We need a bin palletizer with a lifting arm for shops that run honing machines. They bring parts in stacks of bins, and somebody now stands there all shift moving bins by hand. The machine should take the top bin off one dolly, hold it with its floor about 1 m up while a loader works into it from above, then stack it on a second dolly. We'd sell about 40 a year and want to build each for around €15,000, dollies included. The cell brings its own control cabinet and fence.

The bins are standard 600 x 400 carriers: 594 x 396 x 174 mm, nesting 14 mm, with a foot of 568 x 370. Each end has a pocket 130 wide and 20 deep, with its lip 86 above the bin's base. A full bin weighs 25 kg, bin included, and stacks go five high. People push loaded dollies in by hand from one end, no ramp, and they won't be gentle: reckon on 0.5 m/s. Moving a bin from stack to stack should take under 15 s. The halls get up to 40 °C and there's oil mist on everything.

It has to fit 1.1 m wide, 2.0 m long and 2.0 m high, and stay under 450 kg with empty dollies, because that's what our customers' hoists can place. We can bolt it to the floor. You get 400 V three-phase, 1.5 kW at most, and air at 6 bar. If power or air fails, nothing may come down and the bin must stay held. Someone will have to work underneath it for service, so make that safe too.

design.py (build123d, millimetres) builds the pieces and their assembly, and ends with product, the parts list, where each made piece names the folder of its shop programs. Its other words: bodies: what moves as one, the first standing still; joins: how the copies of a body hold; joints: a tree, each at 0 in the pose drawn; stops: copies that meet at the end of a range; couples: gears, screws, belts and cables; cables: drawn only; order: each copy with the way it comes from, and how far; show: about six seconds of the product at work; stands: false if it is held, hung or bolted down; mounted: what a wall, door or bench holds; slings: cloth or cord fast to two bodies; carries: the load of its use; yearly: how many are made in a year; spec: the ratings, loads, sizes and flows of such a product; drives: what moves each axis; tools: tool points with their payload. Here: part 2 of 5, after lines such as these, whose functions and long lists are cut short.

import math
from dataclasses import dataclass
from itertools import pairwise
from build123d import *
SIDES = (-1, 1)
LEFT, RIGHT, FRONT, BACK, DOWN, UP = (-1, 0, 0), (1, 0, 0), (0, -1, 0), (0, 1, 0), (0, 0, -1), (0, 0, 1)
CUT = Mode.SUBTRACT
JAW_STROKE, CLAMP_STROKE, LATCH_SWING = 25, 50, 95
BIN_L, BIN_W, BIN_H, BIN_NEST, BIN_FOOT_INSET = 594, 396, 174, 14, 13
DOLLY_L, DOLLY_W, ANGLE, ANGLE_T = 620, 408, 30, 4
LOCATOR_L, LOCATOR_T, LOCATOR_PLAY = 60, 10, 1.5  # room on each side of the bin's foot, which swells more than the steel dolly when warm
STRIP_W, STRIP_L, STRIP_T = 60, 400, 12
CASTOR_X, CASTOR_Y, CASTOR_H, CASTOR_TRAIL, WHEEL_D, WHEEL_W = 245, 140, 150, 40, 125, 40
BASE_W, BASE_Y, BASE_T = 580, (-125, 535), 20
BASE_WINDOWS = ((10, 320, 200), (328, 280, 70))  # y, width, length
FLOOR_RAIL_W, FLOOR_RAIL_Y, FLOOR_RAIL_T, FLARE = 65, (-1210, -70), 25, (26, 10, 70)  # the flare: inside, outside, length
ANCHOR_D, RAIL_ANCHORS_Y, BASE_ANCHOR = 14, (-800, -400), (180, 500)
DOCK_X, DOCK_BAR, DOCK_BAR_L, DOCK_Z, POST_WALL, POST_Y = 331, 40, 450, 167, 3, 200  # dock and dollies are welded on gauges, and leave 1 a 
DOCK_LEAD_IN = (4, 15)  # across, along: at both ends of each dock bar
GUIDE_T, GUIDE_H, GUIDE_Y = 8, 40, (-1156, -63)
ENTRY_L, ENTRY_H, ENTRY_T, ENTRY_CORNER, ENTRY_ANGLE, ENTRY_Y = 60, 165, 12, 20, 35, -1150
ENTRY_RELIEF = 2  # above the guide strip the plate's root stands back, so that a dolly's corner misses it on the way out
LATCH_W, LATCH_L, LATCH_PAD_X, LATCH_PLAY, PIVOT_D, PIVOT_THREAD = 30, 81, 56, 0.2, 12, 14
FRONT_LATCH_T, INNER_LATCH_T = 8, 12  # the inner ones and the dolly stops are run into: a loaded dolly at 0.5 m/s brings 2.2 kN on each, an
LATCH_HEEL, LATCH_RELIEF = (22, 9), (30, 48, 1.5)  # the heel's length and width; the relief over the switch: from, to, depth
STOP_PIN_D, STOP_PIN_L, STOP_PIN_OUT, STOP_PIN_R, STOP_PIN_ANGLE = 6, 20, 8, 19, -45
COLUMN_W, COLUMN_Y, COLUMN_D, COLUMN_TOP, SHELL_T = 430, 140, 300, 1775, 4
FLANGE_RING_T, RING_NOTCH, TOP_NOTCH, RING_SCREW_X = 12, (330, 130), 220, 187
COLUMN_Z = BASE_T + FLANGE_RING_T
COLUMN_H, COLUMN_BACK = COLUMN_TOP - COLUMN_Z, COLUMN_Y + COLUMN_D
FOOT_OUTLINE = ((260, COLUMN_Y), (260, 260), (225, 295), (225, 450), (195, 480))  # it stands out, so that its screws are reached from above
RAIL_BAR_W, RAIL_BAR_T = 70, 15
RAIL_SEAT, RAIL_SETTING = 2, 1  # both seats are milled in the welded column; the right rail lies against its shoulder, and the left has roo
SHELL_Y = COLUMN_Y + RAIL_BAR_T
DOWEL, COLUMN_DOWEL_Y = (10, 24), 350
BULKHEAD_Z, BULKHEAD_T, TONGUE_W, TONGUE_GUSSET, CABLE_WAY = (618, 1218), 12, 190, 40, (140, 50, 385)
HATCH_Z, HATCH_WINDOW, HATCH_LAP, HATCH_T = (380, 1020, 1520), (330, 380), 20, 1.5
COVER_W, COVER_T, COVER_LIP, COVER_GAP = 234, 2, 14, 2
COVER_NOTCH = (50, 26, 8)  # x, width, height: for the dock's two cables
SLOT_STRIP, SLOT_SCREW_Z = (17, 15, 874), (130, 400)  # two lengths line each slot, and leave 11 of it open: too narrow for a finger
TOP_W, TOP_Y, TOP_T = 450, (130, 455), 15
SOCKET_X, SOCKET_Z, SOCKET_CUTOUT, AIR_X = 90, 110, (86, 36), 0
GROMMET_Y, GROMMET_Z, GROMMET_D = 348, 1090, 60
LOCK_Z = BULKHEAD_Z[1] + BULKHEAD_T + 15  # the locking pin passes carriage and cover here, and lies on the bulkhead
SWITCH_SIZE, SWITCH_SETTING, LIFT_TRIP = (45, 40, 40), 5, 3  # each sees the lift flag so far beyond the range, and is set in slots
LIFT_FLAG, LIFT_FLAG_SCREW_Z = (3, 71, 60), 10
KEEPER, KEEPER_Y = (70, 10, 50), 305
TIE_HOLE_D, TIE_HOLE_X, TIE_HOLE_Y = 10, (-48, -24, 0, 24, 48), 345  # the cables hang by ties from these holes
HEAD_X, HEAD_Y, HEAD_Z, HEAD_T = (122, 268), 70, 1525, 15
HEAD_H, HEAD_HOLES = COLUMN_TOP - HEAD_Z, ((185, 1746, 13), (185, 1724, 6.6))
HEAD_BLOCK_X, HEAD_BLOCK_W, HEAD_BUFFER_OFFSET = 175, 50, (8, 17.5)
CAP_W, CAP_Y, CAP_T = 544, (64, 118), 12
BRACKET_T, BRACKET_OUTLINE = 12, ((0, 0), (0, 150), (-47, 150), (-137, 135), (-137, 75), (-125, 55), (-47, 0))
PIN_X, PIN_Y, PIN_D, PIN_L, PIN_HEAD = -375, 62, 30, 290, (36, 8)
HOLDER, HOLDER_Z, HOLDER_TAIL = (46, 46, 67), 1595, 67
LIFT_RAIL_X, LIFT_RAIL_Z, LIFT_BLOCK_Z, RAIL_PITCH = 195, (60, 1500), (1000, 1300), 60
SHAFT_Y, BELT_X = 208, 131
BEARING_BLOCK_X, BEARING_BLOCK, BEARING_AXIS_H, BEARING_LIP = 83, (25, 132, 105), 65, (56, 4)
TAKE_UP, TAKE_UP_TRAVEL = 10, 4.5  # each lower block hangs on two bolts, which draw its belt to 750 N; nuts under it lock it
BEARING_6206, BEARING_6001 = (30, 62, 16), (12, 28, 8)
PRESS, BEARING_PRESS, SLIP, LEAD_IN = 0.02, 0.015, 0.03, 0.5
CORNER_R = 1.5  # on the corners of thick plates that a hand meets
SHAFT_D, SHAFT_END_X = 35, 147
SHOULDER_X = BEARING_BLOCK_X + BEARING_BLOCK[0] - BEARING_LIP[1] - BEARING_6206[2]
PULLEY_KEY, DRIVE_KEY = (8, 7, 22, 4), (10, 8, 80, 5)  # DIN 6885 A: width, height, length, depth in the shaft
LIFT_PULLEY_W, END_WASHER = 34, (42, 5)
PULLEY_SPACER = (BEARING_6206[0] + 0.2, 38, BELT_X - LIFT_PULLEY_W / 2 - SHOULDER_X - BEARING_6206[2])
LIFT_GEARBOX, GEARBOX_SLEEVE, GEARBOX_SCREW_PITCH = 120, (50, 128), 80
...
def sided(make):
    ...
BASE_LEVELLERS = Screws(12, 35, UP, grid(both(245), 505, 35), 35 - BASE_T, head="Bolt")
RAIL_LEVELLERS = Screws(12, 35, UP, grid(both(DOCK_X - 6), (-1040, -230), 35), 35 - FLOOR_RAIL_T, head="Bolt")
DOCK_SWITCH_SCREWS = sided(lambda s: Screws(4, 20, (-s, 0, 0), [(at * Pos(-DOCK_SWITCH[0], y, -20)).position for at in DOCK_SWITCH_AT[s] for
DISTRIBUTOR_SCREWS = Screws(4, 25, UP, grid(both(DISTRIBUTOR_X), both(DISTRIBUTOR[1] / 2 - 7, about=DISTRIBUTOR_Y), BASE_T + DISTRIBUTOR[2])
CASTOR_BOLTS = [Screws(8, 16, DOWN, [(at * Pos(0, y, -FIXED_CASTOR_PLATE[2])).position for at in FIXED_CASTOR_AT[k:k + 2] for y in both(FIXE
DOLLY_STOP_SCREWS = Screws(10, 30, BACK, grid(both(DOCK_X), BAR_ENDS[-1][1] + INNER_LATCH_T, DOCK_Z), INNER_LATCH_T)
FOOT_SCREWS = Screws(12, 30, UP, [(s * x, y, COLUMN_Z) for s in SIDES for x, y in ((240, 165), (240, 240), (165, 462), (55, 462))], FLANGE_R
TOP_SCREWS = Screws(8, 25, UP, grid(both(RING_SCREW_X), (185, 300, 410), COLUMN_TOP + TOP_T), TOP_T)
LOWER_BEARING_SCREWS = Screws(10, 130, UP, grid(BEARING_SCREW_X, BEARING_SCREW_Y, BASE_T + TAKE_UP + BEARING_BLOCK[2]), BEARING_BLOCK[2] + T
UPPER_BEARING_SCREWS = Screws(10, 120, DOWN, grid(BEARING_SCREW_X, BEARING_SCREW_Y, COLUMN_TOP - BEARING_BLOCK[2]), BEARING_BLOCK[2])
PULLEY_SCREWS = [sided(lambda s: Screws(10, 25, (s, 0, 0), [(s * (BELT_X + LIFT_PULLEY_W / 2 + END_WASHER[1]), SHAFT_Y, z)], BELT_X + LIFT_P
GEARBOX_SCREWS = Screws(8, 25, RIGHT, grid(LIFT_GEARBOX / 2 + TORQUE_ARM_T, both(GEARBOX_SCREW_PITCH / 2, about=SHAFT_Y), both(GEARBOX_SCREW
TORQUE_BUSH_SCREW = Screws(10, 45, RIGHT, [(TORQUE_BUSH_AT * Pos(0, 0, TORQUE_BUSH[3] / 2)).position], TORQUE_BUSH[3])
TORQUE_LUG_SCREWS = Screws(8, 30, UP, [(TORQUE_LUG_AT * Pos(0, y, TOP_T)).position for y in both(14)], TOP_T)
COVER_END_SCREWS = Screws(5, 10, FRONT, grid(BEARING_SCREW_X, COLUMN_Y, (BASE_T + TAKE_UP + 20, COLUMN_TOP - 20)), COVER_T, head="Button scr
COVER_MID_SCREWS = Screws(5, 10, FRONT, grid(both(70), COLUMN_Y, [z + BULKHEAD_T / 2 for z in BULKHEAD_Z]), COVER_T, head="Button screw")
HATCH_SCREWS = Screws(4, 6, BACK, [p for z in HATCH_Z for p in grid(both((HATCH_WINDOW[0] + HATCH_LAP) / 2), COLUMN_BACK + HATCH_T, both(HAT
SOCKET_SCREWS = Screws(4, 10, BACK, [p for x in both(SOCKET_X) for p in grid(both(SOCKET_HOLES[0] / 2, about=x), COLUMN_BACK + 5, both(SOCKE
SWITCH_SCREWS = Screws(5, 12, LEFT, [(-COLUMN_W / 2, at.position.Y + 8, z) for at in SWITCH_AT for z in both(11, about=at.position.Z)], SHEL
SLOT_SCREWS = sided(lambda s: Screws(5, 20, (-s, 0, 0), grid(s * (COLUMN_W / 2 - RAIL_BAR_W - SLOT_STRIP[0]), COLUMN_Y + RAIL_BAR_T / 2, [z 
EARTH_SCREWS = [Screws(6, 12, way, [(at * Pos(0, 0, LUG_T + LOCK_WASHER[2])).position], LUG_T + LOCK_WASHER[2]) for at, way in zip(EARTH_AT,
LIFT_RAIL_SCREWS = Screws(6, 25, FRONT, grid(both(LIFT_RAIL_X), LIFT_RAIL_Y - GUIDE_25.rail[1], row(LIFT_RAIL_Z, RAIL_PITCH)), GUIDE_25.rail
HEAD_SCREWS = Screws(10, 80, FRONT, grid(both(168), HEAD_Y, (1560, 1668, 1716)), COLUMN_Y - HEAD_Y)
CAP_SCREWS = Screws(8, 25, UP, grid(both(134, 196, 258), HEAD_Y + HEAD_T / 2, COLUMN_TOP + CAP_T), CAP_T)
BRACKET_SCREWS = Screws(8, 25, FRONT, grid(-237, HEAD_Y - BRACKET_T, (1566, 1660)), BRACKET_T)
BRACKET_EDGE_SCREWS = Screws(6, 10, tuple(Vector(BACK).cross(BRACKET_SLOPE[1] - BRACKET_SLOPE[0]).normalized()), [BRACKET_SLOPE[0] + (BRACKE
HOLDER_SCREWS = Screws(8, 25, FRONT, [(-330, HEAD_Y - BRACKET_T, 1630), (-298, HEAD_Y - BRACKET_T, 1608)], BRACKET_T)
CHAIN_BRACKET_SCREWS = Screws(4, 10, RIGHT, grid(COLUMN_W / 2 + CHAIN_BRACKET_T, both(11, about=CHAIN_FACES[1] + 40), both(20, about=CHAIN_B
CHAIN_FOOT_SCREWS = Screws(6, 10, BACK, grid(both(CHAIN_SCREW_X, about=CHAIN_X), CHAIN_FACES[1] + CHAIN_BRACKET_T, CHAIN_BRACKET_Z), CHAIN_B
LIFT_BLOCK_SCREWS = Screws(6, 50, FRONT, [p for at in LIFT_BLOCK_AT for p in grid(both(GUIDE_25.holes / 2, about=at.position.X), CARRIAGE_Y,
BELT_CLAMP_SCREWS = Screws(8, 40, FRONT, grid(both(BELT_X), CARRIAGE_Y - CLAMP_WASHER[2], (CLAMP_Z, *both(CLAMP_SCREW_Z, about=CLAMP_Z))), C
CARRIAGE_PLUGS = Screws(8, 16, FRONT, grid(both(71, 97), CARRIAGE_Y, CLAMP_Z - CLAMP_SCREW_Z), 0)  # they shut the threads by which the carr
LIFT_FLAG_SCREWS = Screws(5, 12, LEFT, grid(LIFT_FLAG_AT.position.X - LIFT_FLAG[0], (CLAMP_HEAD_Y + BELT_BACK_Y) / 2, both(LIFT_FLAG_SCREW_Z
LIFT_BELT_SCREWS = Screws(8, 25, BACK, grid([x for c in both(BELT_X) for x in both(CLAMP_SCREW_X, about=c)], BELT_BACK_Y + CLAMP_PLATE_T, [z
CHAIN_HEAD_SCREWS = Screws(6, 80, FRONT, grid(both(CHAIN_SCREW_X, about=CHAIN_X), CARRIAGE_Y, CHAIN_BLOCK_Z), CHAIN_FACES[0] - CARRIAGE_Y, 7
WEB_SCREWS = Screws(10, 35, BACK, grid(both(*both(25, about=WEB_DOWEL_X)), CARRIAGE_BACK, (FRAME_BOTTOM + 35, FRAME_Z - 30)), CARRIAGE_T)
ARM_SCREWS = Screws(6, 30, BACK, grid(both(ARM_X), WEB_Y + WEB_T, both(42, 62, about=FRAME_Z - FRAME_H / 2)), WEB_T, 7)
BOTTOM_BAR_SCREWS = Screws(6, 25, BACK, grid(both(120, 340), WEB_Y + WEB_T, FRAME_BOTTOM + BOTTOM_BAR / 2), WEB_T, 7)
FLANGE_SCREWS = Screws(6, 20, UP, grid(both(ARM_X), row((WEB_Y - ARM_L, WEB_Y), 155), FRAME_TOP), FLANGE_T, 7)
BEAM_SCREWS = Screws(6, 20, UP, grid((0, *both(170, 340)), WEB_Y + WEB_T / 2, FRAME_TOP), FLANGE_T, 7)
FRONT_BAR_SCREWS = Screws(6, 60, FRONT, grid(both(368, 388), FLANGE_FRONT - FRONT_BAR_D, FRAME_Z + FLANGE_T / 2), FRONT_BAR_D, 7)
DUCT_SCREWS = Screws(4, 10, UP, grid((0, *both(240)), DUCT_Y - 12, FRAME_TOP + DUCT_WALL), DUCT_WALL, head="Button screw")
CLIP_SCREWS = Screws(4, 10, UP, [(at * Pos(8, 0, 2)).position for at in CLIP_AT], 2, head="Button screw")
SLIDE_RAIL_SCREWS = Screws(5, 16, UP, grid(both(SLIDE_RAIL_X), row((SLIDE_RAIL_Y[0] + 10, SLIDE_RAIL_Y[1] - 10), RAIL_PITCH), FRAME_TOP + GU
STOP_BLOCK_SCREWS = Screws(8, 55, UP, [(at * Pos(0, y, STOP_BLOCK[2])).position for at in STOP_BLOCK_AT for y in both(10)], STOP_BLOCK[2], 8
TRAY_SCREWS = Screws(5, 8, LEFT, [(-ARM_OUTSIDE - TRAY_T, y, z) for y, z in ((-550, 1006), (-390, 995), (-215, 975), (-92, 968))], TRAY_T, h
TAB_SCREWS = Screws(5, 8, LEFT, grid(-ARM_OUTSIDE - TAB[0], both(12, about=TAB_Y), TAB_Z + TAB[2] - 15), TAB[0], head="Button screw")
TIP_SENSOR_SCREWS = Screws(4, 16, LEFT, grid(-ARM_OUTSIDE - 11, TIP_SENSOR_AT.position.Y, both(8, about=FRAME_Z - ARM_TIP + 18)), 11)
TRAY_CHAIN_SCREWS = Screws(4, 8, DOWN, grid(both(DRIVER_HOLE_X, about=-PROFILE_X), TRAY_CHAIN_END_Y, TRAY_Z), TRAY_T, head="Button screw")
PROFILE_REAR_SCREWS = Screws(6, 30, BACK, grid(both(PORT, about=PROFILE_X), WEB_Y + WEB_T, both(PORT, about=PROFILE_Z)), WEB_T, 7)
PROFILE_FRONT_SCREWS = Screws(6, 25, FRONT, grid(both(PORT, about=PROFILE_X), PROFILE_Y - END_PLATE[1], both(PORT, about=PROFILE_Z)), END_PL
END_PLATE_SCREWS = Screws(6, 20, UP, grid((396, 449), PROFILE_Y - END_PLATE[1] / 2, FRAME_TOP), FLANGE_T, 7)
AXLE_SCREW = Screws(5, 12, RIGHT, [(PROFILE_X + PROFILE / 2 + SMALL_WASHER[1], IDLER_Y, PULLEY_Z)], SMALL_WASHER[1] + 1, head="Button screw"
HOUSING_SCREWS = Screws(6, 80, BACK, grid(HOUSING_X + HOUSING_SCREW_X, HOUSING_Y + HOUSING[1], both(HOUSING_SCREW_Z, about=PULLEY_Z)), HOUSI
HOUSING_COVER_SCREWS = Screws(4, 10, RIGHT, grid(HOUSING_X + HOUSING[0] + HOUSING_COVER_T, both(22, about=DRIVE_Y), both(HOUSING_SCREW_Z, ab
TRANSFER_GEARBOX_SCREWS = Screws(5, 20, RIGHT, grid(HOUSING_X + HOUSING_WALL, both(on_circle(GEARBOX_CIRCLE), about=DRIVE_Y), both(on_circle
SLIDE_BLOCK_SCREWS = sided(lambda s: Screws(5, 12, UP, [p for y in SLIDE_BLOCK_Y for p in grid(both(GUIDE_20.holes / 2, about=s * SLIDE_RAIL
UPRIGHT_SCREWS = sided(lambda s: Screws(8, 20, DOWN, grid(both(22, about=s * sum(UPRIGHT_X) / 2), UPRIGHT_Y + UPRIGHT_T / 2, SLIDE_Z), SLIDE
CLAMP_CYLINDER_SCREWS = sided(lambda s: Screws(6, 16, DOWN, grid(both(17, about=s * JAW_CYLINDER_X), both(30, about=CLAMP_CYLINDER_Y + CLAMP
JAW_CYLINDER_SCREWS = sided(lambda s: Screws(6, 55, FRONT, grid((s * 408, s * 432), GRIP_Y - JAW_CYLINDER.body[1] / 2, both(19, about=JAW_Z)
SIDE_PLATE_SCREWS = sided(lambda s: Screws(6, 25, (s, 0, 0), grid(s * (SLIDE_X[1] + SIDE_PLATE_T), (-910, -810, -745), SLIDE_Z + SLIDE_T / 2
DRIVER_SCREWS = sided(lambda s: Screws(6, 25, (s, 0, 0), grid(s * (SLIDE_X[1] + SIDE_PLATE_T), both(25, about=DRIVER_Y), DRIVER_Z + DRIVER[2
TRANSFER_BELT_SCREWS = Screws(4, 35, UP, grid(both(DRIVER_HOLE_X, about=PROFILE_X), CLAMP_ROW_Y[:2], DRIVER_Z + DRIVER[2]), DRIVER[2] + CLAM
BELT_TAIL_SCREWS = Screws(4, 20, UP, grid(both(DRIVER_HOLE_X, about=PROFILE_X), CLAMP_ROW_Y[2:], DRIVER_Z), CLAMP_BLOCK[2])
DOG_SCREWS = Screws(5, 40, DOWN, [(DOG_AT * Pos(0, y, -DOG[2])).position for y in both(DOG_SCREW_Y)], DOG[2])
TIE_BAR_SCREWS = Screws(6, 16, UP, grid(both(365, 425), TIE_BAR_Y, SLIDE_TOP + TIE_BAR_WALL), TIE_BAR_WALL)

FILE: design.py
REAR_STOP_SCREWS = sided(lambda s: Screws(6, 20, DOWN, grid((s * 351, s * 373), TIE_BAR_FACE - REAR_STOP_T / 2, SLIDE_Z), SLIDE_T, 6.5))
BIN_SENSOR_SCREWS = Screws(4, 16, UP, grid(both(10, about=BIN_SENSOR_X), TIE_BAR_Y, SLIDE_TOP + TIE_BAR + BIN_SENSOR[2]), BIN_SENSOR[2])
VALVE_SCREWS = Screws(5, 16, UP, grid(VALVES_X - 25, both(VALVES[1] / 2 - 7, about=VALVES_Y), SLIDE_TOP + 6), 6)
FLAG_SCREWS = Screws(5, 12, BACK, grid(FLAG_X - FLAG_POST + 10, UPRIGHT_Y + UPRIGHT_T + FLAG_T, (FLAG_Z + 24, FLAG_Z + 36)), FLAG_T, head="Button screw")
ADAPTER_SCREWS = sided(lambda s: Screws(6, 25, (-s, 0, 0), grid(s * (CHEEK_X + CHEEK_T), both(12, about=GRIP_Y), (JAW_Z - 33, JAW_Z + 3)), ADAPTER[0], 7))
CHEEK_SCREWS = sided(lambda s: Screws(5, 16, (-s, 0, 0), grid(s * CHEEK_X, both(20, about=GRIP_Y), both(7, about=JAW_DOWEL_Z)) + [(s * CHEEK_X, GRIP_Y, ADAPTER_Z + 20)], CHEEK_T, 5.5))
FINGER_SCREWS = sided(lambda s: Screws(5, 16, DOWN, grid(s * (CHEEK_X + CHEEK_T / 2), both(FINGER_Y, 120, about=GRIP_Y), CHEEK_Z - FINGER_STRIP[2]), FINGER_STRIP[2], 0))
EAR_SCREWS = Screws(8, 25, FRONT, grid([x for c in both(JAW_CYLINDER_X) for x in both(20, about=c)], CLAMP_BAR_Y - CLAMP_BAR_T, (1165, 1220)), CLAMP_BAR_T, 9)


# ---------------------------------------------------------------- features

def span(width):
    return -width / 2, width / 2


def block(x, y, z, mode=Mode.ADD):
    """A box between the limits x, y and z."""
    with Locations((sum(x) / 2, sum(y) / 2, sum(z) / 2)):
        Box(abs(x[1] - x[0]), abs(y[1] - y[0]), abs(z[1] - z[0]), mode=mode)


def rounds(d, places, start, end, mode=Mode.ADD):
    """Cylinders on the z axes of the places, from start to end."""
    with Locations(*[at * Pos(0, 0, (start + end) / 2) for at in places]):
        Cylinder(d / 2, abs(end - start), mode=mode)


def near(part, at, places, reach=1.0):
    """Those places whose z axes meet the piece that lies at at, in the piece's own frame."""
    box, own = part.bounding_box(), [at.inverse() * place for place in places]
    inside = lambda p: all(lo - reach <= v <= hi + reach for v, lo, hi in zip(p, box.min, box.max))
    return [place for place in own if any(inside((place * Pos(0, 0, -z)).position) for z in range(0, 125, 2))]


def clear(piece, at, *patterns, spot_face=True):
    """Clearance holes for these screws, counterbored where their heads are sunk."""
    for screws in patterns:
        places = near(piece.part, at, screws.faces, 0)
        rounds(CLEARANCE[screws.d], places, 0, -screws.grip, CUT)
        if screws.sunk and spot_face:
            rounds(COUNTERBORE[screws.d], places, 0, -screws.sunk, CUT)


def tapped(d, places, depth, through=False):
    """Threads below the places; a blind one is drilled two pitches deeper."""
    rounds(d, places, 0, -depth, CUT)
    if not through:
        rounds(d - PITCH[d], places, -depth, -depth - 2 * PITCH[d], CUT)


def tap(piece, at, *patterns, through=0):
    """Tapped holes for these screws: blind, or through a wall of that thickness."""
    for screws in patterns:
        places = near(piece.part, at, [face * Pos(0, 0, -screws.grip) for face in screws.faces], 0)
        tapped(screws.d, places, through or screws.thread, bool(through))


def pinned(at, places, depth, d=DOWEL[0]):
    """Reamed holes for the dowels in a joint: a press fit below the joint's face, a slip fit above it."""
    rounds(d + math.copysign(PRESS, depth), [at.inverse() * place for place in places], 0, depth, CUT)


def pin_slot(at, place, along, d):
    """The slot for the second of two dowels that stand far apart: a slip fit across, and free along the line between them."""
    own = at.inverse() * place
    with BuildSketch(Plane(own.position, along, own.z_axis.direction)) as slot:
        SlotCenterToCenter(2 * PIN_SLOT_PLAY, d + PRESS)
    return slot.sketch


def folded(plane, corners, t):
    """The section of a sheet whose outer face runs anticlockwise round these square corners; bend radius t."""
    corners = [Vector(c) for c in corners]
    inward = [Vector(a.Y - b.Y, b.X - a.X).normalized() * t for a, b in pairwise(corners)]
    inner = [corners[0] + inward[0], *(c + a + b for c, (a, b) in zip(corners[1:], pairwise(inward))), corners[-1] + inward[-1]]
    with BuildSketch(plane) as section:
        with BuildLine():
            FilletPolyline(*corners, radius=2 * t)
            FilletPolyline(*inner, radius=t)
            Line(corners[0], inner[0])
            Line(corners[-1], inner[-1])
        make_face()
    return section.sketch


def half_section(*points):
    """The half section (radius, z) of a round piece on the z axis."""
    with BuildSketch(Plane.XZ) as section:
        Polygon(*points, align=None)
    return section.sketch


def mirrored(half):
    """An outline from its right half."""
    return [*half, *((-x, y) for x, y in reversed(half))]


# ---------------------------------------------------------------- base, dock and dollies

def make_base_plate():
    with BuildPart() as plate:
        with BuildSketch():
            with Locations((0, sum(BASE_Y) / 2)):
                RectangleRounded(BASE_W, BASE_Y[1] - BASE_Y[0], 3)
            for y, width, length in BASE_WINDOWS:
                with Locations((0, y)):
                    RectangleRounded(width, length, 20, mode=CUT)
            with Locations(*[(x, BASE_ANCHOR[1]) for x in both(BASE_ANCHOR[0])]):
                Circle(ANCHOR_D / 2, mode=CUT)
        extrude(amount=BASE_T)
        tap(plate, BASE_AT, BASE_LEVELLERS, FOOT_SCREWS, LOWER_BEARING_SCREWS, through=BASE_T)
        tap(plate, BASE_AT, DISTRIBUTOR_SCREWS)
        tapped(10, FOOT_BUFFER_AT, BASE_T, through=True)
        pinned(BASE_AT, FOOT_DOWEL_AT, -BASE_T)
    return plate.part


def make_floor_rail(side):
    length = FLOOR_RAIL_Y[0] - FLOOR_RAIL_Y[1]
    at = FLOOR_RAIL_AT[side > 0]
    with BuildPart() as rail:
        with BuildSketch():
            Polygon(*[(side * x, y) for x, y in ((0, 0), (0, length + FLARE[2]), (FLARE[0], length), (FLOOR_RAIL_W + FLARE[1], length), (FLOOR_RAIL_W, length + FLARE[2]), (FLOOR_RAIL_W, 0))], align=None)
            with Locations(*[(side * FLOOR_RAIL_W / 2, y - FLOOR_RAIL_Y[1]) for y in RAIL_ANCHORS_Y]):
                Circle(ANCHOR_D / 2, mode=CUT)
        extrude(amount=FLOOR_RAIL_T)
        tap(rail, at, RAIL_LEVELLERS, through=FLOOR_RAIL_T)
    return rail.part


def make_left_floor_rail():
    return make_floor_rail(-1)


def make_right_floor_rail():
    return make_floor_rail(1)


def make_dock_post():
    height = DOCK_Z - DOCK_BAR / 2 - FLOOR_RAIL_T
    with BuildPart() as post:
        with BuildSketch():
            RectangleRounded(DOCK_BAR, DOCK_BAR, 2 * POST_WALL)
            RectangleRounded(DOCK_BAR - 2 * POST_WALL, DOCK_BAR - 2 * POST_WALL, POST_WALL, mode=CUT)
        extrude(amount=height)
        rounds(4, [facing((0, DOCK_BAR / 2, height / 4), BACK)], 0, -POST_WALL, CUT)  # weld vent
    return post.part


def make_dock_bar(inner_end=1):
    """The end that lies between the two stations has the socket for an inner latch's bolt."""
    (across, along), inside, tip = DOCK_LEAD_IN, -DOCK_BAR / 2, DOCK_BAR_L / 2
    with BuildPart() as bar:
        with BuildSketch(Plane.XZ):
            RectangleRounded(DOCK_BAR, DOCK_BAR, 2)
        extrude(amount=tip, both=True)
        for end in SIDES:
            with BuildSketch():
                Polygon((inside, end * (tip - along)), (inside + across, end * tip), (inside, end * tip), align=None)
            extrude(amount=DOCK_BAR / 2, both=True, mode=CUT)
            rounds(STOP_PIN_D - PRESS, [facing((STOP_PIN_SPOT[0], end * tip, STOP_PIN_SPOT[1]), (0, end, 0))], 0, STOP_PIN_OUT - STOP_PIN_L - 2, CUT)
        inner, outer = (facing((0, end * tip, 0), (0, end, 0)) for end in (inner_end, -inner_end))
        tapped(10, [outer], DOLLY_STOP_SCREWS.thread)
        tapped(10, [inner], PIVOT_SOCKET + PIVOT_THREAD + 2 * PITCH[10])
        with Locations(inner):
            CounterSinkHole(PIVOT_D / 2, PIVOT_D / 2 + LEAD_IN, PIVOT_SOCKET, 90)
    return bar.part


def make_mirrored_dock_bar():
    return make_dock_bar(-1)


def make_strip(side):
    """It ties posts and entry plate together, and the shut latches lie on it. Both carry latch switches, and the right one the dolly switches too."""
    with BuildPart() as strip:
        block(span(GUIDE_T), (0, GUIDE_Y[1] - GUIDE_Y[0]), (-GUIDE_H, 0))
        tap(strip, GUIDE_AT[side > 0], DOCK_SWITCH_SCREWS[side], through=GUIDE_T)
    return strip.part


def make_guide_strip():
    return make_strip(-1)


def make_switch_strip():
    return make_strip(1)


def make_entry_plate():
    step = GUIDE_TOP - FLOOR_RAIL_T
    with BuildPart() as plate:
        with BuildSketch(Plane.XZ):
            Polygon((0, 0), (ENTRY_L, 0), (ENTRY_L, ENTRY_H - ENTRY_CORNER), (ENTRY_L - ENTRY_CORNER, ENTRY_H), (ENTRY_RELIEF, ENTRY_H), (ENTRY_RELIEF, step + ENTRY_RELIEF), (0, step), align=None)
        extrude(amount=ENTRY_T / 2, both=True)
    return plate.part


def make_latch(t):
    """Open, its heel meets a pin in the dock bar, and it stands clear of both the dolly and the frame."""
    (heel_l, heel_w), (start, end, depth) = LATCH_HEEL, LATCH_RELIEF
    with BuildPart() as latch:
        with BuildSketch(Plane.XZ):
            with Locations(((LATCH_W / 2 - LATCH_L) / 2, 0)):
                SlotOverall(LATCH_L + LATCH_W / 2, LATCH_W)
            Polygon((0, STOP_PIN_D / 2), (heel_l, STOP_PIN_D / 2), (heel_l, heel_w), (0, LATCH_W / 2), align=None, rotation=STOP_PIN_ANGLE + LATCH_SWING)
            with Locations((-(start + end) / 2, -LATCH_W / 2)):
                Rectangle(end - start, 2 * depth, mode=CUT)
            Circle((PIVOT_D + LATCH_PLAY) / 2, mode=CUT)
        extrude(amount=t / 2, both=True)
        tapped(8, [facing((-LATCH_PAD_X, -t / 2, 0), FRONT)], t, through=True)
    return latch.part


def make_front_latch():
    return make_latch(FRONT_LATCH_T)


def make_inner_latch():
    return make_latch(INNER_LATCH_T)


def make_dolly_angle(length):
    with BuildPart() as angle:
        with BuildSketch(Plane.YZ):
            Polygon((0, 0), (ANGLE, 0), (ANGLE, ANGLE_T), (ANGLE_T, ANGLE_T), (ANGLE_T, ANGLE), (0, ANGLE), align=None)
        extrude(amount=length / 2, both=True)
        with BuildSketch():
            Polygon(*mirrored([(length / 2, 0), (length / 2 - ANGLE, ANGLE)]), align=None)
        extrude(amount=ANGLE, mode=Mode.INTERSECT)
    return angle.part


def make_long_angle():
    return make_dolly_angle(DOLLY_L)


def make_short_angle():
    return make_dolly_angle(DOLLY_W)


def make_bin_locator():
    """It lies in a corner of the dolly, and keeps the bin's foot where the fingers expect it."""
    x = (BIN_L - DOLLY_L) / 2 - BIN_FOOT_INSET + LOCATOR_PLAY + ANGLE_T
    y = (BIN_W - DOLLY_W) / 2 - BIN_FOOT_INSET + LOCATOR_PLAY + ANGLE_T
    with BuildPart() as locator:
        with BuildSketch():
            Polygon((0, -4), (-4, 0), (-LOCATOR_L, 0), (-LOCATOR_L, y), (x, y), (x, -LOCATOR_L), (0, -LOCATOR_L), align=None)
        extrude(amount=LOCATOR_T / 2, both=True)
    return locator.part


def make_castor_strip():
    with BuildPart() as strip:
        block(span(STRIP_W), span(STRIP_L), (0, STRIP_T))
        tapped(12, [Pos(0, -CASTOR_Y, STRIP_T)], STRIP_T, through=True)
        tap(strip, STRIP_AT[0], CASTOR_BOLTS[0], through=STRIP_T)
    return strip.part


# ---------------------------------------------------------------- column and head

def make_column_shell():
    half, depth = COLUMN_W / 2, COLUMN_BACK - SHELL_Y
    with BuildPart() as shell:
        extrude(folded(Plane.XY, ((half, 0), (half, depth), (-half, depth), (-half, 0)), SHELL_T), amount=COLUMN_H, dir=UP)
        with BuildSketch(Plane.XZ.offset(-depth)):
            with Locations(*[(0, z - COLUMN_Z) for z in HATCH_Z]):
                RectangleRounded(*HATCH_WINDOW, 20)
            with Locations(*[(x, SOCKET_Z - COLUMN_Z) for x in both(SOCKET_X)]):
                RectangleRounded(*SOCKET_CUTOUT, 3)
        extrude(amount=SHELL_T, mode=CUT)
        rounds(GROMMET_D, [SHELL_AT.inverse() * GROMMET_AT], 0, -SHELL_T, CUT)
        rounds(12.5, [SHELL_AT.inverse() * AIR_INLET_AT], 0, -SHELL_T, CUT)
        tap(shell, SHELL_AT, HATCH_SCREWS, SOCKET_SCREWS, CHAIN_BRACKET_SCREWS, through=SHELL_T)
        with BuildSketch(Plane.YZ.offset(-half)):
            with Locations(*[(at.position.Y - SHELL_Y, at.position.Z - COLUMN_Z) for at in SWITCH_SCREWS.faces]):
                SlotCenterToCenter(2 * SWITCH_SETTING, CLEARANCE[SWITCH_SCREWS.d], rotation=90)
        extrude(amount=SHELL_T, mode=CUT)
    return shell.part


def seat_width(side):
    """From a rail bar's outer edge to its shoulder."""
    return COLUMN_W / 2 - LIFT_RAIL_X + GUIDE_25.rail[0] / 2 + RAIL_SETTING * (side < 0)


def make_seated_bar(side):
    at = RAIL_BAR_AT[side > 0]
    with BuildPart() as bar:
        block(span(RAIL_BAR_W), span(RAIL_BAR_T), (0, COLUMN_H))
        block((side * RAIL_BAR_W / 2, side * (RAIL_BAR_W / 2 - seat_width(side))), (-RAIL_BAR_T / 2, RAIL_SEAT - RAIL_BAR_T / 2), (0, COLUMN_H), CUT)
        tap(bar, at, LIFT_RAIL_SCREWS, HEAD_SCREWS, through=RAIL_BAR_T)
        tap(bar, at, SLOT_SCREWS[side])
    return bar.part


def make_rail_bar():
    return make_seated_bar(-1)


def make_datum_rail_bar():
    return make_seated_bar(1)


def make_slot_strip():
    """It guards belt and pulleys behind the slot."""
    with BuildPart() as strip:
        block((-SLOT_STRIP[0], 0), span(SLOT_STRIP[1]), span(SLOT_STRIP[2]))
        clear(strip, SLOT_STRIP_AT[1], SLOT_SCREWS[1])
    return strip.part


def column_rib(notch):
    """The outline of a plate inside the column, open so deep toward the belts."""
    half, depth = COLUMN_W / 2 - SHELL_T, COLUMN_BACK - SHELL_Y - SHELL_T
    with BuildSketch() as rib:
        Polygon(*mirrored([(half, 0), (half, depth - 8), (half - 8, depth)]), align=None)
        RectangleRounded(RING_NOTCH[0], 2 * notch, 15, mode=CUT)
    return rib.sketch


def make_foot_plate():
    """Shell and rail bars stand on it."""
    with BuildPart() as plate:
        with BuildSketch():
            Polygon(*mirrored([(x, y - SHELL_Y) for x, y in FOOT_OUTLINE]), align=None)
            RectangleRounded(*RING_NOTCH, 15, align=(Align.CENTER, Align.MIN), mode=CUT)
            Rectangle(COLUMN_W - 2 * RAIL_BAR_W, 2 * RAIL_BAR_T, mode=CUT)
            with Locations((0, CABLE_WAY[2] - SHELL_Y)):
                SlotOverall(*CABLE_WAY[:2], mode=CUT)
        extrude(amount=FLANGE_RING_T)
        clear(plate, FOOT_AT, FOOT_SCREWS)
        tap(plate, FOOT_AT, EARTH_SCREWS[0], through=FLANGE_RING_T)
        pinned(FOOT_AT, FOOT_DOWEL_AT[1:], FLANGE_RING_T)
        extrude(pin_slot(FOOT_AT, FOOT_DOWEL_AT[0], RIGHT, DOWEL[0]), amount=FLANGE_RING_T, mode=CUT)
    return plate.part

def make_top_flange():
    with BuildPart() as flange:
        extrude(column_rib(TOP_NOTCH), amount=FLANGE_RING_T)
        tap(flange, TOP_FLANGE_AT, TOP_SCREWS, through=FLANGE_RING_T)
        pinned(TOP_FLANGE_AT, TOP_DOWEL_AT, -FLANGE_RING_T)
    return flange.part


def make_bulkhead():
    """Its tongue carries the front cover, and on the upper one the locking pin with the whole frame."""
    front = COLUMN_Y + COVER_T - SHELL_Y
    with BuildPart() as bulkhead:
        with BuildSketch():
            add(column_rib(RING_NOTCH[1]))
            Polygon(*mirrored([(TONGUE_W / 2, front), (TONGUE_W / 2, RING_NOTCH[1] - TONGUE_GUSSET), (TONGUE_W / 2 + TONGUE_GUSSET, RING_NOTCH[1])]), align=None)
        extrude(amount=BULKHEAD_T)
        with BuildSketch():
            with Locations((0, CABLE_WAY[2] - SHELL_Y)):
                SlotOverall(*CABLE_WAY[:2])
            with Locations(*[(x, TIE_HOLE_Y - SHELL_Y) for x in TIE_HOLE_X]):
                Circle(TIE_HOLE_D / 2)
        extrude(amount=BULKHEAD_T, mode=CUT)
        tap(bulkhead, BULKHEAD_AT[0], COVER_MID_SCREWS)
    return bulkhead.part


def make_pin_keeper():
    """It stands on the upper bulkhead, and holds the locking pin's tail down while the carriage lies on its head end."""
    width, t, height = KEEPER
    with BuildPart() as keeper:
        with BuildSketch(Plane.XZ):
            Rectangle(width, height, align=(Align.CENTER, Align.MIN))
            SlotCenterToCenter(PIN_D, PIN_D + 2, rotation=90, mode=CUT)
        extrude(amount=t / 2, both=True)
    return keeper.part


def make_top_plate():
    with BuildPart() as plate:
        with BuildSketch():
            with Locations((0, sum(TOP_Y) / 2 - SHAFT_Y)):
                RectangleRounded(TOP_W, TOP_Y[1] - TOP_Y[0], 3)
        extrude(amount=TOP_T)
        clear(plate, TOP_AT, TOP_SCREWS, TORQUE_LUG_SCREWS)
        tap(plate, TOP_AT, UPPER_BEARING_SCREWS, through=TOP_T)
        pinned(TOP_AT, TOP_DOWEL_AT[1:], TOP_T)
        extrude(pin_slot(TOP_AT, TOP_DOWEL_AT[0], RIGHT, DOWEL[0]), amount=TOP_T, mode=CUT)
    return plate.part


def make_front_cover():
    half = COVER_W / 2
    with BuildPart() as cover:
        extrude(folded(Plane.XY, ((-half, COVER_LIP), (-half, 0), (half, 0), (half, COVER_LIP)), COVER_T), amount=COLUMN_TOP - BASE_T - 2 * COVER_GAP, dir=UP)
        rounds(PIN_D + 4, [facing((0, 0, LOCK_Z - COVER_AT.position.Z), BACK)], 0, COVER_T, CUT)
        clear(cover, COVER_AT, COVER_END_SCREWS, COVER_MID_SCREWS)
        with BuildSketch(Plane.XZ):  # its lowest screws go into the take-up blocks, and follow them in slots
            with Locations(*[(at.position.X, at.position.Z - COVER_AT.position.Z) for at in COVER_END_SCREWS.faces[::2]]):
                SlotCenterToCenter(2 * TAKE_UP_TRAVEL, CLEARANCE[COVER_END_SCREWS.d], rotation=90)
            with Locations((COVER_NOTCH[0], 0)):
                RectangleRounded(COVER_NOTCH[1], 2 * COVER_NOTCH[2], 4)
        extrude(amount=-COVER_T, mode=CUT)
    return cover.part


def make_hatch():
    with BuildPart() as hatch:
        with BuildSketch(Plane.XZ):
            RectangleRounded(HATCH_WINDOW[0] + 2 * HATCH_LAP, HATCH_WINDOW[1] + 2 * HATCH_LAP, 10)
        extrude(amount=-HATCH_T)
        clear(hatch, HATCH_AT[0], HATCH_SCREWS)
    return hatch.part


def make_head_plate():
    with BuildPart() as plate:
        with BuildSketch(Plane.XZ):
            Rectangle(HEAD_X[1] - HEAD_X[0], HEAD_H, align=Align.MIN)
            for x, z, d in HEAD_HOLES:
                with Locations((x - HEAD_X[0], z - HEAD_Z)):
                    Circle(d / 2, mode=CUT)
        extrude(amount=HEAD_T / 2, both=True)
        clear(plate, HEAD_AT[0], HEAD_SCREWS)
        tap(plate, HEAD_AT[0], CAP_SCREWS)
        tap(plate, HEAD_AT[0], BRACKET_SCREWS, through=HEAD_T)
    return plate.part


def make_head_block():
    with BuildPart() as spacer:
        block(span(HEAD_BLOCK_W), span(COLUMN_Y - HEAD_Y - HEAD_T), (0, HEAD_H))
        clear(spacer, HEAD_BLOCK_AT[1], HEAD_SCREWS)
        tapped(8, [facing((HEAD_BUFFER_OFFSET[0], y, 0), DOWN) for y in both(HEAD_BUFFER_OFFSET[1])], 14)
    return spacer.part


def make_head_cap():
    with BuildPart() as cap:
        block(span(CAP_W), (0, CAP_Y[1] - CAP_Y[0]), (0, CAP_T))
        clear(cap, CAP_AT, CAP_SCREWS)
    return cap.part


def make_pin_bracket():
    with BuildPart() as bracket:
        with BuildSketch(Plane.XZ):
            Polygon(*BRACKET_OUTLINE, align=None)
        extrude(amount=BRACKET_T)
        clear(bracket, BRACKET_AT, BRACKET_SCREWS, HOLDER_SCREWS)
        tap(bracket, BRACKET_AT, BRACKET_EDGE_SCREWS)
    return bracket.part


def make_pin_holder():
    w, d, h = HOLDER
    seat = HEAD_Y - PIN_Y
    with BuildPart() as holder:
        with BuildSketch():
            Polygon((-w / 2, -d / 2), (w / 2, -d / 2), (w / 2, seat), (w / 2 + HOLDER_TAIL, seat), (w / 2 + HOLDER_TAIL, d / 2), (-w / 2, d / 2), align=None)
            Circle((PIN_D + 0.5) / 2, mode=CUT)
        extrude(amount=h)
        tap(holder, HOLDER_AT, HOLDER_SCREWS, through=d / 2 - seat)
    return holder.part


def make_locking_pin():
    r, head_r, head_h = PIN_D / 2, PIN_HEAD[0] / 2, PIN_HEAD[1]
    with BuildPart() as pin:
        revolve(half_section((0, -PIN_L), (r - 3, -PIN_L), (r, 6 - PIN_L), (r, 0), (head_r, 0), (head_r, head_h - 1), (head_r - 1, head_h), (0, head_h)), Axis.Z)
    return pin.part


# ---------------------------------------------------------------- lift drive and carriage

def make_bearing_block():
    t, width, height = BEARING_BLOCK
    axis = [facing((0, 0, 0), RIGHT)]
    with BuildPart() as housing:
        with BuildSketch(Plane.YZ):
            top = height - BEARING_AXIS_H
            Polygon(*mirrored([(width / 2, -BEARING_AXIS_H), (width / 2, top - 10), (width / 2 - 10, top)]), align=None)
        extrude(amount=t)
        rounds(BEARING_6206[1] - BEARING_PRESS, axis, 0, t - BEARING_LIP[1], CUT)
        chamfer(housing.edges().filter_by(GeomType.CIRCLE).sort_by(Axis.X)[0], LEAD_IN)
        rounds(BEARING_LIP[0], axis, 0, t, CUT)
        clear(housing, BEARING_BLOCK_AT[1], LOWER_BEARING_SCREWS)
        tapped(5, [facing((t / 2, s * width / 2, 20 - BEARING_AXIS_H), (0, s, 0)) for s in SIDES], COVER_END_SCREWS.thread)
    return housing.part


def make_torque_arm():
    with BuildPart() as arm:
        with BuildSketch(Plane.YZ):
            RectangleRounded(TORQUE_ARM_FOOT, TORQUE_ARM_FOOT, 12)
            Polygon((0, -TORQUE_ARM_FOOT / 2), (TORQUE_ARM_L, -TORQUE_ARM_EYE / 2), (TORQUE_ARM_L, TORQUE_ARM_EYE / 2), (0, TORQUE_ARM_FOOT / 2), align=None)
            Circle(GEARBOX_SLEEVE[0] / 2 + 3, mode=CUT)
            with Locations((TORQUE_ARM_L, 0)):
                Circle(TORQUE_ARM_EYE / 2)
                Circle((TORQUE_BUSH[1] - PRESS) / 2, mode=CUT)
        extrude(amount=TORQUE_ARM_T)
        clear(arm, TORQUE_ARM_AT, GEARBOX_SCREWS)
    return arm.part


def make_torque_lug():
    t, width, height = TORQUE_LUG
    with BuildPart() as lug:
        block(span(t), span(width), (-height, 0))
        tap(lug, TORQUE_LUG_AT, TORQUE_LUG_SCREWS)
        tap(lug, TORQUE_LUG_AT, TORQUE_BUSH_SCREW, through=t)
    return lug.part


def shaft_steps():
    """Diameter and outer end of each step of a lift shaft, from the middle out."""
    return (SHAFT_D - SLIP, SHOULDER_X), (BEARING_6206[0] + BEARING_PRESS, SHOULDER_X + BEARING_6206[2] - 1), (BEARING_6206[0] - SLIP, SHAFT_END_X)


def make_lift_shaft(keys):
    (body, shoulder), (seat, seat_end), (end, tip) = ((d / 2, x) for d, x in shaft_steps())
    half = [(shoulder - LEAD_IN, body), (shoulder, body - LEAD_IN), (shoulder, seat), (seat_end, seat), (seat_end + 1, end), (tip - 1, end), (tip, end - 1), (tip, 0)]
    with BuildPart() as shaft:
        with BuildSketch():
            Polygon(*mirrored(half), align=None)
        revolve(axis=Axis.X)
        for x, d, (width, _, length, depth) in keys:
            with BuildSketch(Plane.XY.offset(d / 2 - depth)):
                with Locations((x, 0)):
                    SlotOverall(length, width)
            extrude(amount=depth + 1, mode=CUT)
        tap(shaft, SHAFT_AT[0], *PULLEY_SCREWS[0].values())
    return shaft.part


PULLEY_KEYS = [(x, BEARING_6206[0], PULLEY_KEY) for x in both(BELT_X)]
DRIVE_SHAFT_KEYS = [*PULLEY_KEYS, (0, SHAFT_D, DRIVE_KEY)]
IDLER_SHAFT_KEYS = PULLEY_KEYS[1:]  # the lower left pulley has no key: it finds its belt's teeth, and its end washer clamps it once both belts are taut


def make_idler_shaft():
    return make_lift_shaft(IDLER_SHAFT_KEYS)


def make_drive_shaft():
    return make_lift_shaft(DRIVE_SHAFT_KEYS)


def make_ring(bore, d, length):
    with BuildPart() as ring:
        with BuildSketch():
            Circle(d / 2)
            Circle(bore / 2, mode=CUT)
        extrude(amount=length)
    return ring.part


def make_pulley_spacer():
    return make_ring(*PULLEY_SPACER)


def make_gearbox_spacer():
    return make_ring(*GEARBOX_SPACER)


def make_end_washer():
    return make_ring(CLEARANCE[10], *END_WASHER)


def make_belt_clamp():
    """Its blade runs in the column's slot; the belt is clamped against its head."""
    root, neck, face = (y - CARRIAGE_BACK for y in (BLADE_Y, CLAMP_HEAD_Y, BELT_BACK_Y))
    foot, head, blade = CLAMP_FOOT_W / 2, CLAMP_HEAD_W / 2, BLADE_W - CLAMP_FOOT_W / 2
    with BuildPart() as clamp:
        with BuildSketch() as outline:
            Polygon((-foot, 0), (foot, 0), (foot, root), (blade, root), (blade, neck), (head, neck), (head, face), (-head, face), (-head, neck), (-foot, neck), align=None)
            fillet([v for v in outline.vertices() if v.Y > 0 and -head < v.X < 0], CLAMP_FILLET)
        extrude(amount=BELT_CLAMP_H / 2, both=True)
        tap(clamp, BELT_CLAMP_AT[1], BELT_CLAMP_SCREWS)
        tap(clamp, BELT_CLAMP_AT[1], LIFT_BELT_SCREWS, through=face - neck)
        tap(clamp, BELT_CLAMP_AT[0], LIFT_FLAG_SCREWS)
    return clamp.part


def make_lift_flag():
    """It reaches back between the belt's strands, where the limit switches see no other steel."""
    t, length, height = LIFT_FLAG
    with BuildPart() as flag:
        with BuildSketch(Plane.YZ):
            RectangleRounded(length, height, 2, align=(Align.MIN, Align.CENTER))
        extrude(amount=-t)
        clear(flag, LIFT_FLAG_AT, LIFT_FLAG_SCREWS)
    return flag.part


def make_block_spacer():
    with BuildPart() as spacer:
        block(span(GUIDE_25.block[0] + 2), (0, LIFT_BLOCK_FACE - CARRIAGE_BACK), span(BLOCK_SPACER_H))
        clear(spacer, BLOCK_SPACER_AT[1], LIFT_BLOCK_SCREWS, spot_face=False)
    return spacer.part


def make_carriage_plate():
    with BuildPart() as plate:
        with BuildSketch(Plane.XZ) as outline:
            Polygon(*mirrored(CARRIAGE_OUTLINE), align=None)
            fillet(outline.vertices(), CORNER_R)
            with Locations((0, LOCK_Z - FRAME_BOTTOM)):
                Circle((PIN_D + 2) / 2, mode=CUT)
            with Locations(*[(at.position.X, at.position.Z - FRAME_BOTTOM) for at in BELT_CLAMP_SCREWS.faces]):
                SlotCenterToCenter(2 * CLAMP_SETTING, CLEARANCE[BELT_CLAMP_SCREWS.d], rotation=90, mode=CUT)
        extrude(amount=CARRIAGE_T)
        clear(plate, CARRIAGE_AT, LIFT_BLOCK_SCREWS, CHAIN_HEAD_SCREWS, WEB_SCREWS)
        tap(plate, CARRIAGE_AT, EARTH_SCREWS[1], CARRIAGE_PLUGS, through=CARRIAGE_T)
        pinned(CARRIAGE_AT, FRAME_DOWEL_AT, -CARRIAGE_T)
    return plate.part


def make_chain_block():
    with BuildPart() as spacer:
        block(span(LIFT_CHAIN.width), (0, CHAIN_FACES[0] - CARRIAGE_BACK), span(CHAIN_BLOCK_H))
        clear(spacer, CHAIN_BLOCK_AT, CHAIN_HEAD_SCREWS, spot_face=False)
    return spacer.part


def make_chain_bracket():
    reach, foot, height = CHAIN_BRACKET
    with BuildPart() as bracket:
        extrude(folded(Plane.XY, ((0, foot), (0, 0), (reach, 0)), CHAIN_BRACKET_T), amount=height / 2, both=True)
        clear(bracket, CHAIN_BRACKET_AT, CHAIN_BRACKET_SCREWS, CHAIN_FOOT_SCREWS)
    return bracket.part


# ---------------------------------------------------------------- frame

def make_rear_web():
    with BuildPart() as web:
        with BuildSketch(Plane.XZ) as outline:
            Polygon((-ARM_OUTSIDE - 2, 0), (-ARM_OUTSIDE - 2, -FRAME_H), (FLANGE_X[1], -FRAME_H), (FLANGE_X[1], 0), align=None)
            fillet(outline.vertices(), CORNER_R)
            with Locations((PROFILE_X, PULLEY_Z - FRAME_Z)):
                RectangleRounded(*BELT_WINDOW, 5, mode=CUT)
            for x, z, d in WEB_HOLES:
                with Locations((x, z - FRAME_Z)):
                    Circle(d / 2, mode=CUT)
        extrude(amount=WEB_T)
        clear(web, WEB_AT, ARM_SCREWS, BOTTOM_BAR_SCREWS, PROFILE_REAR_SCREWS)
        tap(web, WEB_AT, WEB_SCREWS, HOUSING_SCREWS, through=WEB_T)
        tap(web, WEB_AT, BEAM_SCREWS)
        pinned(WEB_AT, FRAME_DOWEL_AT[1:], WEB_DOWEL_DEPTH)
        extrude(pin_slot(WEB_AT, FRAME_DOWEL_AT[0], RIGHT, DOWEL[0]), amount=WEB_DOWEL_DEPTH, mode=CUT)
        pinned(WEB_AT, ARM_PIN_AT, -WEB_T, FRAME_PIN[0])
    return web.part


def make_arm():
    with BuildPart() as arm:
        with BuildSketch(Plane.YZ):
            Polygon((0, 0), (-ARM_L, 0), (-ARM_L, -ARM_TIP), (-ARM_HEEL, -FRAME_H), (0, -FRAME_H), align=None)
            for y, d in ARM_HOLES:
                with Locations((-y, -ARM_HOLE_LAND - d / 2)):
                    Circle(d / 2, mode=CUT)
        extrude(amount=ARM_T / 2, both=True)
        tap(arm, ARM_AT[0], FLANGE_SCREWS, ARM_SCREWS, TRAY_SCREWS, TAB_SCREWS, TIP_SENSOR_SCREWS)
        pinned(ARM_AT[0], ARM_PIN_AT[:2], FRAME_PIN[1] / 2 + 2, FRAME_PIN[0])
        pinned(ARM_AT[0], FLANGE_PIN_AT[:2], -FRAME_PIN[1] / 2 - 2, FRAME_PIN[0])
    return arm.part


def make_flange(side):
    """The top flange of an arm, which carries a transfer rail."""
    at, back = FLANGE_AT[side], WEB_Y + WEB_T
    front_pin, rear_pin = (pin for pin in FLANGE_PIN_AT if side * pin.position.X > 0)
    corners = ((FLANGE_X[0], back), (FLANGE_X[0], FLANGE_FRONT), (FLANGE_X[1], FLANGE_FRONT), *FLANGE_TAIL, (FLANGE_TAIL[1][0], back))
    with BuildPart() as flange:
        with BuildSketch():
            Polygon(*[(side * (x - ARM_X), y - WEB_Y) for x, y in corners], align=None)
        extrude(amount=FLANGE_T)
        clear(flange, at, FLANGE_SCREWS, *([END_PLATE_SCREWS] if side > 0 else []))
        tap(flange, at, SLIDE_RAIL_SCREWS, STOP_BLOCK_SCREWS, through=FLANGE_T)
        tap(flange, at, FRONT_BAR_SCREWS)
        pinned(at, [rear_pin], FLANGE_T, FRAME_PIN[0])
        extrude(pin_slot(at, front_pin, BACK, FRAME_PIN[0]), amount=FLANGE_T, mode=CUT)
        if side > 0:
            pinned(at, DATUM_PIN_AT, -FLANGE_T, FRAME_PIN[0])
    return flange.part


def make_left_flange():
    return make_flange(-1)


def make_right_flange():
    return make_flange(1)


def make_stop_block():
    width, length, height = STOP_BLOCK
    with BuildPart() as stop:
        block(span(width), span(length), (0, height))
        clear(stop, STOP_BLOCK_AT[1], STOP_BLOCK_SCREWS)
    return stop.part


def make_front_bar():
    with BuildPart() as bar:
        with BuildSketch():
            Polygon(*mirrored([(FRONT_BAR_W / 2, -FRONT_BAR_D), (FLANGE_X[1], -2), (FLANGE_X[1], 0)]), align=None)
        extrude(amount=FLANGE_T)
        clear(bar, FRONT_BAR_AT, FRONT_BAR_SCREWS)
    return bar.part


def make_rear_flange():
    x, y, d = CABLE_HOLE
    with BuildPart() as flange:
        with BuildSketch():
            Rectangle(2 * FLANGE_X[0] - 1, REAR_FLANGE_D, align=(Align.CENTER, Align.MAX))
            with Locations((x, y - WEB_Y - WEB_T)):
                Circle(d / 2, mode=CUT)
        extrude(amount=FLANGE_T)
        clear(flange, WEB_AT, BEAM_SCREWS)
        tap(flange, WEB_AT, DUCT_SCREWS, through=FLANGE_T)
    return flange.part


def make_bottom_bar():
    with BuildPart() as bar:
        block(span(2 * ARM_X - ARM_T - 1), (-BOTTOM_BAR, 0), (0, BOTTOM_BAR))
        tap(bar, BOTTOM_BAR_AT, BOTTOM_BAR_SCREWS, CLIP_SCREWS)
    return bar.part


def make_cable_duct():
    length, width, height = DUCT
    with BuildPart() as duct:
        with BuildSketch(Plane.YZ):
            with Locations((0, height / 2)):
                Rectangle(width, height)
                Rectangle(width - 2 * DUCT_WALL, height - 2 * DUCT_WALL, mode=CUT)
        extrude(amount=length / 2, both=True)
        clear(duct, DUCT_AT, DUCT_SCREWS)
        rounds(COUNTERBORE[4], near(duct.part, DUCT_AT, DUCT_SCREWS.faces), 1, height, CUT)  # for the key
    return duct.part


def make_chain_tray():
    with BuildPart() as tray:
        extrude(folded(Plane.XZ, ((-TRAY_W, TRAY_LIP), (-TRAY_W, 0), (0, 0), (0, TRAY_H)), TRAY_T), amount=WEB_Y - TRAY_Y, dir=BACK)
        clear(tray, TRAY_AT, TRAY_SCREWS, TRAY_CHAIN_SCREWS)
    return tray.part


def make_sensor_tab():
    t, width, height = TAB
    with BuildPart() as tab:
        with BuildSketch(Plane.YZ):
            RectangleRounded(width, height, 2, align=(Align.CENTER, Align.MIN))
            with Locations((0, TAB_HOLE[0])):
                Circle(TAB_HOLE[1] / 2, mode=CUT)
        extrude(amount=-t)
        clear(tab, TAB_AT, TAB_SCREWS)
    return tab.part


# ---------------------------------------------------------------- transfer axis

GROOVE = ((3, 2), (6, 6))  # mouth and chamber of a sensor groove: height, depth to its floor


def profile_section():
    with BuildSketch(Plane.XZ) as section:
        RectangleRounded(PROFILE, PROFILE, 2)
        with Locations((0, CAVITY_FLOOR)):
            RectangleRounded(CAVITY_W, PROFILE, 2, mode=CUT)
        (mouth, lip), (chamber, floor) = GROOVE
        for z in (0, *both(GROOVE_PITCH)):
            with Locations((PROFILE / 2, PULLEY_Z - PROFILE_Z + z)):
                Rectangle(2 * floor, mouth, mode=CUT)
                with Locations((-(lip + floor) / 2, 0)):
                    Rectangle(floor - lip, chamber, mode=CUT)
    return section.sketch


def make_axis_profile():
    axle = [PROFILE_AT.inverse() * IDLER_AT]
    with BuildPart() as profile:
        extrude(profile_section(), amount=WEB_Y - PROFILE_Y, dir=BACK)
        tap(profile, PROFILE_AT, PROFILE_FRONT_SCREWS, PROFILE_REAR_SCREWS)
        rounds(AXLE_D, axle, -PROFILE / 2, 0, CUT)
        rounds(BEARING_6001[0], axle, 0, PROFILE / 2, CUT)
    return profile.part


def make_end_plate():
    with BuildPart() as plate:
        left = ARM_OUTSIDE + 0.5 - PROFILE_X
        block((left, left + END_PLATE[0]), (-END_PLATE[1], 0), (END_PLATE_Z - PROFILE_Z, FRAME_Z - PROFILE_Z))
        clear(plate, PROFILE_AT, PROFILE_FRONT_SCREWS)
        tap(plate, PROFILE_AT, END_PLATE_SCREWS)
    return plate.part


def make_idler():
    """The transfer belt runs on its teeth round this flanged roller."""
    seat, lip, tread, rim = (BEARING_6001[1] - BEARING_PRESS) / 2, BEARING_6001[1] / 2 - 2, AT5.tip_d / 2, IDLER_FLANGE / 2
    face, land = IDLER_W / 2, IDLER_W / 2 - BEARING_6001[2]
    half = [(lip, land), (seat, land), (seat, face - LEAD_IN), (seat + LEAD_IN, face), (rim, face), (rim, face - 2), (tread, face - 2)]
    with BuildPart() as idler:
        revolve(half_section(*half, *((r, -z) for r, z in reversed(half))), Axis.Z)
    return idler.part


def make_idler_axle():
    r, seat, tip = (AXLE_D - SLIP) / 2, (BEARING_6001[0] - SLIP) / 2, PROFILE / 2 - 1
    with BuildPart() as axle:
        revolve(half_section((0, -PROFILE / 2), (r - LEAD_IN, -PROFILE / 2), (r, LEAD_IN - PROFILE / 2), (r, -IDLER_W / 2), (seat, -IDLER_W / 2), (seat, tip - LEAD_IN), (seat - LEAD_IN, tip), (0, tip)), Axis.Z)
        tap(axle, IDLER_AT, AXLE_SCREW)
    return axle.part


def make_idler_spacer():
    return make_ring(*IDLER_SPACER)

def make_pulley_housing():
    length, depth, height = HOUSING
    front = HOUSING_Y - DRIVE_Y
    with BuildPart() as housing:
        block((0, length), (front, front + depth), span(height))
        with BuildSketch(Plane.YZ.offset(HOUSING_WALL)):
            with Locations((-HOUSING_POCKET / 2, 0)):
                RectangleRounded(2 * HOUSING_POCKET, HOUSING_POCKET, HOUSING_RADIUS)
        extrude(amount=length, mode=CUT)
        rounds(PILOT_D + SLIP, [facing((0, 0, 0), RIGHT)], 0, HOUSING_WALL, CUT)
        chamfer(housing.edges().filter_by(GeomType.CIRCLE).sort_by(Axis.X)[0], LEAD_IN)
        clear(housing, HOUSING_AT, TRANSFER_GEARBOX_SCREWS, HOUSING_SCREWS)
        tap(housing, HOUSING_AT, HOUSING_COVER_SCREWS)
    return housing.part


def make_housing_shim():
    """Its thickness sets the tension of the transfer belt; it slides out to the right once the screws are eased."""
    length, _, height = HOUSING
    with BuildPart() as shim:
        with BuildSketch(Plane.XZ):
            RectangleRounded(length, height, 2, align=(Align.MIN, Align.CENTER))
            RectangleRounded(2 * (PROFILE_X - HOUSING_X) + BELT_WINDOW[0], BELT_WINDOW[1], 5, mode=CUT)
            with Locations(*[(0, z) for z in both(HOUSING_SCREW_Z)]):
                SlotCenterToCenter(2 * HOUSING_SCREW_X, CLEARANCE[HOUSING_SCREWS.d], mode=CUT)
        extrude(amount=SHIM_T)
    return shim.part


def make_housing_cover():
    front = HOUSING_Y - DRIVE_Y
    with BuildPart() as cover:
        with BuildSketch(Plane.YZ):
            with Locations((front + HOUSING[1] / 2, 0)):
                RectangleRounded(HOUSING[1] - 1, HOUSING[2] - 1, 2)
        extrude(amount=HOUSING_COVER_T)
        clear(cover, HOUSING_COVER_AT, HOUSING_COVER_SCREWS)
    return cover.part


def make_pulley_washer():
    return make_ring(CLEARANCE[5], *SMALL_WASHER)


# ---------------------------------------------------------------- shuttle and grippers

def make_slide_plate(side):
    at, (nose_x, nose_y) = SLIDE_AT[side], SLIDE_NOSE
    corners = ((SLIDE_X[0], SLIDE_Y[1]), (SLIDE_X[0], nose_y), (nose_x, nose_y), (nose_x, SLIDE_Y[0] - 10), (nose_x + 10, SLIDE_Y[0]), (SLIDE_X[1], SLIDE_Y[0]), (SLIDE_X[1], SLIDE_Y[1]))
    with BuildPart() as plate:
        with BuildSketch():
            Polygon(*[(side * (x - SLIDE_RAIL_X), y - GRIP_Y) for x, y in corners], align=None)
        extrude(amount=SLIDE_T)
        clear(plate, at, SLIDE_BLOCK_SCREWS[side], UPRIGHT_SCREWS[side], CLAMP_CYLINDER_SCREWS[side], REAR_STOP_SCREWS[side])
        tap(plate, at, SIDE_PLATE_SCREWS[side])
        tapped(6, near(plate.part, at, RAIL_BUFFER_AT), 14)
        tap(plate, at, TIE_BAR_SCREWS, *([VALVE_SCREWS] if side > 0 else []), through=SLIDE_T)
    return plate.part


def make_left_slide_plate():
    return make_slide_plate(-1)


def make_right_slide_plate():
    return make_slide_plate(1)


def make_side_plate():
    """It reaches round the flange's edge, down to the belt on the right and to the energy chain on the left."""
    with BuildPart() as plate:
        with BuildSketch(Plane.YZ):
            Polygon(*SIDE_PLATE_OUTLINE, align=None)
            with Locations(SIDE_PLATE_HOLE):
                Circle(CLEARANCE[6] / 2, mode=CUT)
        extrude(amount=SIDE_PLATE_T / 2, both=True)
        clear(plate, SIDE_PLATE_AT[1], SIDE_PLATE_SCREWS[1], DRIVER_SCREWS[1])
        tap(plate, SIDE_PLATE_AT[1], DOG_SCREWS)
    return plate.part


def make_switch_dog():
    width, length, height = DOG
    with BuildPart() as dog:
        block(span(width), span(length), (-height, 0))
        clear(dog, DOG_AT, DOG_SCREWS)
    return dog.part


def make_driver_foot():
    reach, length, t = DRIVER
    with BuildPart() as foot:
        block((-reach, 0), span(length), (0, t))
        rounds(CLEARANCE[4], [Pos(p) for p in grid(both(DRIVER_HOLE_X, about=PROFILE_X - SLIDE_X[1]), both(DRIVER_ROW, DRIVER_ROW + DRIVER_PITCH), 0)], 0, t, CUT)
        tap(foot, DRIVER_AT[1], DRIVER_SCREWS[1])
    return foot.part


def make_clamp_block():
    with BuildPart() as spacer:
        block(span(CLAMP_BLOCK[0]), span(CLAMP_BLOCK[1]), (0, CLAMP_BLOCK[2]))
        clear(spacer, CLAMP_BLOCK_AT, TRANSFER_BELT_SCREWS, BELT_TAIL_SCREWS)
    return spacer.part


def make_upright():
    with BuildPart() as plate:
        block((0, UPRIGHT_X[1] - UPRIGHT_X[0]), span(UPRIGHT_T), (0, JAW_Z + JAW_CYLINDER.body[2] / 2 - SLIDE_TOP))
        tap(plate, UPRIGHT_AT[1], UPRIGHT_SCREWS[1])
        tap(plate, UPRIGHT_AT[1], JAW_CYLINDER_SCREWS[1], FLAG_SCREWS, through=UPRIGHT_T)
    return plate.part
